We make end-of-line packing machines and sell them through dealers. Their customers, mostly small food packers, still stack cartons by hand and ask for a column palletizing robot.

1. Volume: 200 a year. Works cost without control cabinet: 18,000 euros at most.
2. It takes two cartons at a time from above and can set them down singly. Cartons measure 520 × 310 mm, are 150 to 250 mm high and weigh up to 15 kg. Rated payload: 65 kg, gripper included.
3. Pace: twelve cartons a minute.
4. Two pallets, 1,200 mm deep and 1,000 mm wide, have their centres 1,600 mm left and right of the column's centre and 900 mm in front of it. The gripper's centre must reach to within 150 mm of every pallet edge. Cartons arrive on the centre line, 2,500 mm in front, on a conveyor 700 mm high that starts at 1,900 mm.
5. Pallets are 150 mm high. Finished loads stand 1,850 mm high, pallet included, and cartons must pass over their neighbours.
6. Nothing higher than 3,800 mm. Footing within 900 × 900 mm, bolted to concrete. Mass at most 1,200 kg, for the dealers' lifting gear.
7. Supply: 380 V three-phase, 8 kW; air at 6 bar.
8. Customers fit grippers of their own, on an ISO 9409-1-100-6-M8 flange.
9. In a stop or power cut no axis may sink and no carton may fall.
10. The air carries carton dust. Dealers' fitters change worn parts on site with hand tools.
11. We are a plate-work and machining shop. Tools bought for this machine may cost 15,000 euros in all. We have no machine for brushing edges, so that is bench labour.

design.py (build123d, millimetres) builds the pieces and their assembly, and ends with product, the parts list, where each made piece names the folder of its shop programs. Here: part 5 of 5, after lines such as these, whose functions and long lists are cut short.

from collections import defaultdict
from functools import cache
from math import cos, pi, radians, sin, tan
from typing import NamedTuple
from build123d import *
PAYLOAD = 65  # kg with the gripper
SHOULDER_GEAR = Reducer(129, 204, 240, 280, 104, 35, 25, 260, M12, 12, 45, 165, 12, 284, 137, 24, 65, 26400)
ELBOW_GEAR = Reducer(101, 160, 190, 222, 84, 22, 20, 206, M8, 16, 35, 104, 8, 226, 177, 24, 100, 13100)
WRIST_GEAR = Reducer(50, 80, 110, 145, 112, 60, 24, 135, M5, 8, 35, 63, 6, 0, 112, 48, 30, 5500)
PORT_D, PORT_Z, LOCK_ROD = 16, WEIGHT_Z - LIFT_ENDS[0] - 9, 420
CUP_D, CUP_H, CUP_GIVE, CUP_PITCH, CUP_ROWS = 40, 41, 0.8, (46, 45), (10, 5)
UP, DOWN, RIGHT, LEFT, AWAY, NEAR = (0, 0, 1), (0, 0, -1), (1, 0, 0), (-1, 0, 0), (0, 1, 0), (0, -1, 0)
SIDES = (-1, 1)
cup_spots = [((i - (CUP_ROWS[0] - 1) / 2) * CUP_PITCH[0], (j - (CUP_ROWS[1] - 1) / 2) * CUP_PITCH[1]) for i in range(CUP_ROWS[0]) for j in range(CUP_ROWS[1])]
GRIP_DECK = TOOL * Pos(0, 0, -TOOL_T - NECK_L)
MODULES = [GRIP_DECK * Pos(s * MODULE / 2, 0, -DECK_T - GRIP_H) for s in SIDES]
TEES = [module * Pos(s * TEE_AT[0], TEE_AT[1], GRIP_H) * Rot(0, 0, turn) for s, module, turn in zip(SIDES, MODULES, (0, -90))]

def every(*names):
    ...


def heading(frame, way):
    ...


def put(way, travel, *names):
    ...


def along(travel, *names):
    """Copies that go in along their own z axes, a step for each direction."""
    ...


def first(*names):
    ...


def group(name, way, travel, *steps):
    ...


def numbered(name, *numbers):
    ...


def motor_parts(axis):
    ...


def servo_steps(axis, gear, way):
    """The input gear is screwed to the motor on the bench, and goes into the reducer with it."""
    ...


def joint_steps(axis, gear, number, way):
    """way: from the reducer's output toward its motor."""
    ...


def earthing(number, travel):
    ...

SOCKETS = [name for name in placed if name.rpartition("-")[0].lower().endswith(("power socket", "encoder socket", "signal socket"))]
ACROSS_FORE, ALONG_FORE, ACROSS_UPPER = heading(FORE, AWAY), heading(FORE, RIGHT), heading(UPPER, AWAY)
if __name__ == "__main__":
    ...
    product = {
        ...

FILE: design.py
        "order": [
            *first("Base plate"), *put(UP, 50, "Back shell"), *put(AWAY, 60, "Weight guide"), *[step for name in every("Cable duct") for step in put(LEFT, 40, name)], *put(UP, 40, "Top seat-2"),
            *group("column front", AWAY, 80, first("Front shell"), put(NEAR, 140, "Column rib"), put(UP, 40, "Top seat-1"), *[put(AWAY, 30, name) for name in every("Rail pad", "Steady pad")]),
            *put(UP, 30, "Gusset", "Buffer post", "Foot cheek"), *along(20, "Levelling nut"), *along(70, "Levelling screw"),
            *along(15, "Lead grommet", "Foot grommet", "Exit grommet"),
            *put(AWAY, 40, "Rail"), *along(60, "Rail screw"),
            *group("left guard", LEFT, 60, first("Left guard"), along(10, *numbered("Guard nut", 1, 2)), along(20, "Limit sensor-1", "Sensor grommet-3"), along(20, *numbered("Sensor screw", 1, 2))),
            *group("upper guard", LEFT, 60, first("Upper guard"), along(10, *numbered("Guard nut", 3, 4)), along(20, "Home sensor", "Limit sensor-2", *numbered("Sensor grommet", 1, 2, 4)),
                   put(RIGHT, 10, "Sensor nut"), along(20, *numbered("Sensor screw", 3, 4))),
            *put(RIGHT, 60, "Right guard"), *along(20, "Guard screw"),
            *along(30, *numbered("Lift buffer", 1, 2), "Weight buffer", "Steady dowel", "Top dowel"),
            *put(AWAY, 120, "Screw steady"), *along(40, "Steady screw"), *put(UP, 2960, "Lower bellows"), *along(20, *numbered("Bellows screw", 1, 2)),
            # Eye bolts in the ropes' threads lower the counterweight onto the lock rods, and the carriage is let down onto its buffers; both wait there for the ropes
            *group("counterweight", UP, 1860, first("Weight end-1"), *[put(UP, 20, name) for name in every("Weight slab") + ["Weight end-2"]], put(UP, 450, "Tie rod"),
                   along(30, "Tie nut"), along(20, "Guide shoe"), along(50, "Shoe sleeve"), along(50, "Shoe screw")),
            *group("carriage", UP, 1760, first("Slide plate"), put(UP, 20, "Head plate"), put(AWAY, 20, "Cheek"),
                   group("shoulder seat", AWAY, 380, first("Shoulder housing"), put(DOWN, 20, "Shelf-1"), put(UP, 20, "Shelf-2")),
                   put(LEFT, 20, "Stop block-1"), put(RIGHT, 20, "Stop block-2", "Chain bracket"), put(NEAR, 20, "Runner block"), along(40, "Block screw"),
                   along(30, "Oil manifold", "Slide grommet", "Cheek grommet", "Bracket grommet"), along(30, "Manifold screw")),
            *put(UP, 2480, "Ball screw", "Ball nut"), *along(40, "Ball nut screw"),
            *put(UP, 1290, "Upper bellows"), *along(20, *numbered("Bellows screw", 7, 8)),
            *group("head", UP, 130, first("Top plate"), put(UP, 20, "Motor web"), along(30, "Sheave axle", *numbered("Lift buffer", 3, 4), "Eye bolt")),
            # Each rope goes down through the top plate with both its terminals, and is then laid over its sheave
            *along(1500, "Rope nut"), *along(1500, "Rope terminal"),
            *[step for n, way in ((1, LEFT), (2, RIGHT))
              for step in group(f"sheave {n}", way, 90, first(f"Sheave-{n}"), put(way, 20, f"Sheave bearing outer-{n}", f"Sheave bearing inner-{n}"), put(way, 10, f"Circlip-{n}"))],
            *along(10, "Axle cap"), *along(120, "Axle screw"), *along(20, "Axle nut"), *along(60, "Top screw"), *along(20, *numbered("Bellows screw", 3, 4)),
            *along(LOCK_ROD, "Lock rod"), *along(20, "Lock rod nut", "Port cap", "Cable entry"), *along(30, "Entry screw"),
            *put(UP, 200, "Thrust housing", "Thrust bearings"), *along(50, "Thrust screw"), *put(UP, 130, "Screw lock nut"), *group("coupling", UP, 120, first("Coupling"), along(40, "Coupling screw")),
            *along(20, "Motor plate dowel"), *put(UP, 20, "Motor plate"), *put(UP, 100, *motor_parts("Lift")), *along(60, "Lift motor screw"),
            # With the carriage raised and the lower bellows folded down, the steady is filled from below. The shims are chosen 0.1 thinner than the step
            # from the underside of its lip to the screw's shoulder, so that the lock nut pretensions the screw
            *put(DOWN, 60, "Steady shim"), *[step for n in (2, 1) for step in put(DOWN, 60, f"Steady bearing outer-{n}", f"Steady bearing inner-{n}")], *along(30, "Steady lock nut"),
            *put(DOWN, 30, "Steady cover"), *along(30, "Steady cover screw"), *along(20, *numbered("Bellows screw", 5, 6)),
            *joint_steps("Shoulder", SHOULDER_GEAR, 1, DOWN),
            *group("upper arm", UP, 40, first("Upper floor"), put(UP, 30, "Shoulder flange", "Elbow housing"), put(UP, 20, "Shoulder hub", "Upper rib"),
                   put(ACROSS_UPPER, 130, "Upper wall-1"), put(-ACROSS_UPPER, 130, "Upper wall-2"), put(UP, 20, "Upper deck"), put(UP, 140, "Stop socket"),
                   put(DOWN, 120, "Stop pin"), put(DOWN, 60, "Stop sleeve"), along(40, "Stop screw", *numbered("Hose fitting", 2, 3), "Upper grommet")),
            *put(UP, 140, "Output dowel-1"), *along(140, "Shoulder output screw"), *earthing(3, 120), *put(UP, 10, "Shoulder lid", "Upper lid"), *along(20, "Shoulder lid screw", "Upper lid screw"),
            *joint_steps("Elbow", ELBOW_GEAR, 2, UP),
            *group("forearm", DOWN, 50, first("Left wall"), *[put(-ACROSS_FORE, 180, name) for name in ("Root plate", "Root rib", "Nose block", "Under strip")],
                   group("forearm top", -ACROSS_FORE, 180, first("Top strip"), along(10, "Frame nut")), put(-ACROSS_FORE, 180, "Right wall"),
                   along(40, "Hose fitting-4", "Grommet-1")),
            *put(DOWN, 140, "Output dowel-2"), *along(150, "Elbow output screw"), *put(DOWN, 10, "Elbow lid"), *along(20, "Elbow lid screw"),
            *put(UP, 110, *[f"Wrist {part}" for part in ("reducer case", "main bearing", "output seal", "carrier")]), *along(50, "Wrist case screw"), *earthing(4, 50), *servo_steps("Wrist", WRIST_GEAR, UP),
            *group("hose frame", UP, 30, first("Frame foot"), put(UP, 20, "Frame post"), put(ALONG_FORE, 40, "Frame bar"), put(ALONG_FORE, 20, "Hose eye"), along(20, *numbered("Hose fitting", 5, 6))), *along(20, "Frame screw"),
            # Both dowels are pressed into the tool flange on the bench, so that no press force passes the wrist's bearing
            *along(20, "Union stay"), *group("tool flange", DOWN, 20, first("Tool flange"), put(DOWN, 20, "Tool dowel"), put(UP, 20, "Wrist dowel")),
            *along(30, "Tool flange screw"), *put(DOWN, 20, "Gripper neck"), *along(40, "Neck screw"),
            *put(DOWN, 80, "Union rotor", "Union stator"), *along(30, "Union screw", "Stay screw"),
            *group("gripper deck", DOWN, 20, first("Gripper plate"), put(UP, 20, "Ejector", "Box riser"), put(UP, 20, "Valve block", "Valve coil"),
                   along(60, "Riser screw"), put(UP, 20, "IO box"), along(60, "Ejector screw", "Valve screw", "Box screw"),
                   [{"put": [nut], "path": [(0, 0, -12), heading(GRIP_DECK, (s * 50, 0, 0))]} for s, nut in zip(SIDES, every("Box nut"))],
                   put(UP, 60, "IO board-2"), along(60, "Box board screw"), along(15, "Grommet-2"), put(UP, 10, "IO lid"), along(15, "Box lid screw")),
            *along(30, "Plate screw"),
            *[step for n, name in enumerate(("Near body", "Far body")) for step in group(
                f"zone {n + 1}", DOWN, 60, first(name), along(10, *numbered("Cap gasket", 2 * n + 1, 2 * n + 2)), along(10, *numbered("End cap", 2 * n + 1, 2 * n + 2)),
                along(30, *every("Cap screw")[4 * n:4 * n + 4], *every("Port plug")[4 * n:4 * n + 4]), put(DOWN, 10, *every("Suction cup")[len(cup_spots) * n:len(cup_spots) * (n + 1)]),
                along(15, f"Vacuum tee-{n + 1}", f"Relief valve-{n + 1}", f"Vacuum switch-{n + 1}"))],
            *[{"put": every("Module screw")[k::2], "path": [(0, 0, 30), heading(GRIP_DECK, (0, side * 60, 0))]} for k, side in enumerate(SIDES)],
            *put(UP, 20, "Regulator"), *along(20, "Regulator screw"),
            *put(LEFT, 20, "Pump bracket"), *put(LEFT, 100, "Pump head", "Pump body", "Pump tank"), *along(110, "Pump screw"),
            *group("chain wall", RIGHT, 20, first("Chain wall"), along(10, "Housing nut")), *along(15, "Chain wall screw"), *put(RIGHT, 140, "Cable chain", "Chain end"), *along(15, "Chain screw"),
            *put(NEAR, 20, "Column socket", "Carriage socket"), *along(15, "Chain socket screw"), *put(RIGHT, 130, "Chain plug"), *along(20, "Hose fitting-1"),
            *group("sockets", RIGHT, 20, first("Socket plate"), along(20, *SOCKETS, "Air inlet")), *along(20, "Socket plate screw", "Board spacer", "Encoder battery"), *put(NEAR, 20, "IO board-1"), *along(15, "Board screw", "Battery screw"), *earthing(1, 20), *earthing(2, 20),
            *group("chain housing", RIGHT, 200, first("Chain housing"), put(UP, 10, "Housing cap")), *along(15, "Housing screw"),
            *put(NEAR, 60, "Foot cover", "Hatch cover"), *along(15, "Foot screw", "Hatch screw"),
            *group("hood", UP, 470, first("Hood"), put(DOWN, 290, "Hood end")), *along(15, "Hood screw"), *put(DOWN, 20, "Carton"),
        ],
        "show": [{"move": {"lift": -520}, "seconds": 1}, {"move": {"lift": 350}, "seconds": 1.3},
                 {"move": {"shoulder": -32, "elbow": -165, "wrist": 208}, "seconds": 1.8}, {"move": {"lift": -300}, "seconds": 1},
                 {"move": {"lift": 250}, "seconds": 0.9}, {"move": {"lift": 0, "shoulder": 0, "elbow": 0, "wrist": 0}, "seconds": 1.8}],
        "stands": False,
        "mounted": ["Base plate-1"],
        "spec": {"grams": 905000, "volts": 380, "watts": 8000,
                 # The payload, as the lift speeds up at 2.5 m/s2
                 "loads": [{"on": "Gripper plate-1", "newtons": round(PAYLOAD * (9.81 + 2.5)), "way": DOWN}],
                 # Each zone is drawn down by 0.6 bar, not pressed
                 "flows": [{"of": "air", "bar": 0.6, "in": (module * Pos(*cup_spots[0], 4 - CUP_H)).position, "out": (tee * Pos(0, -25, 24)).position, "bore": 3} for module, tee in zip(MODULES, TEES)]},
    }
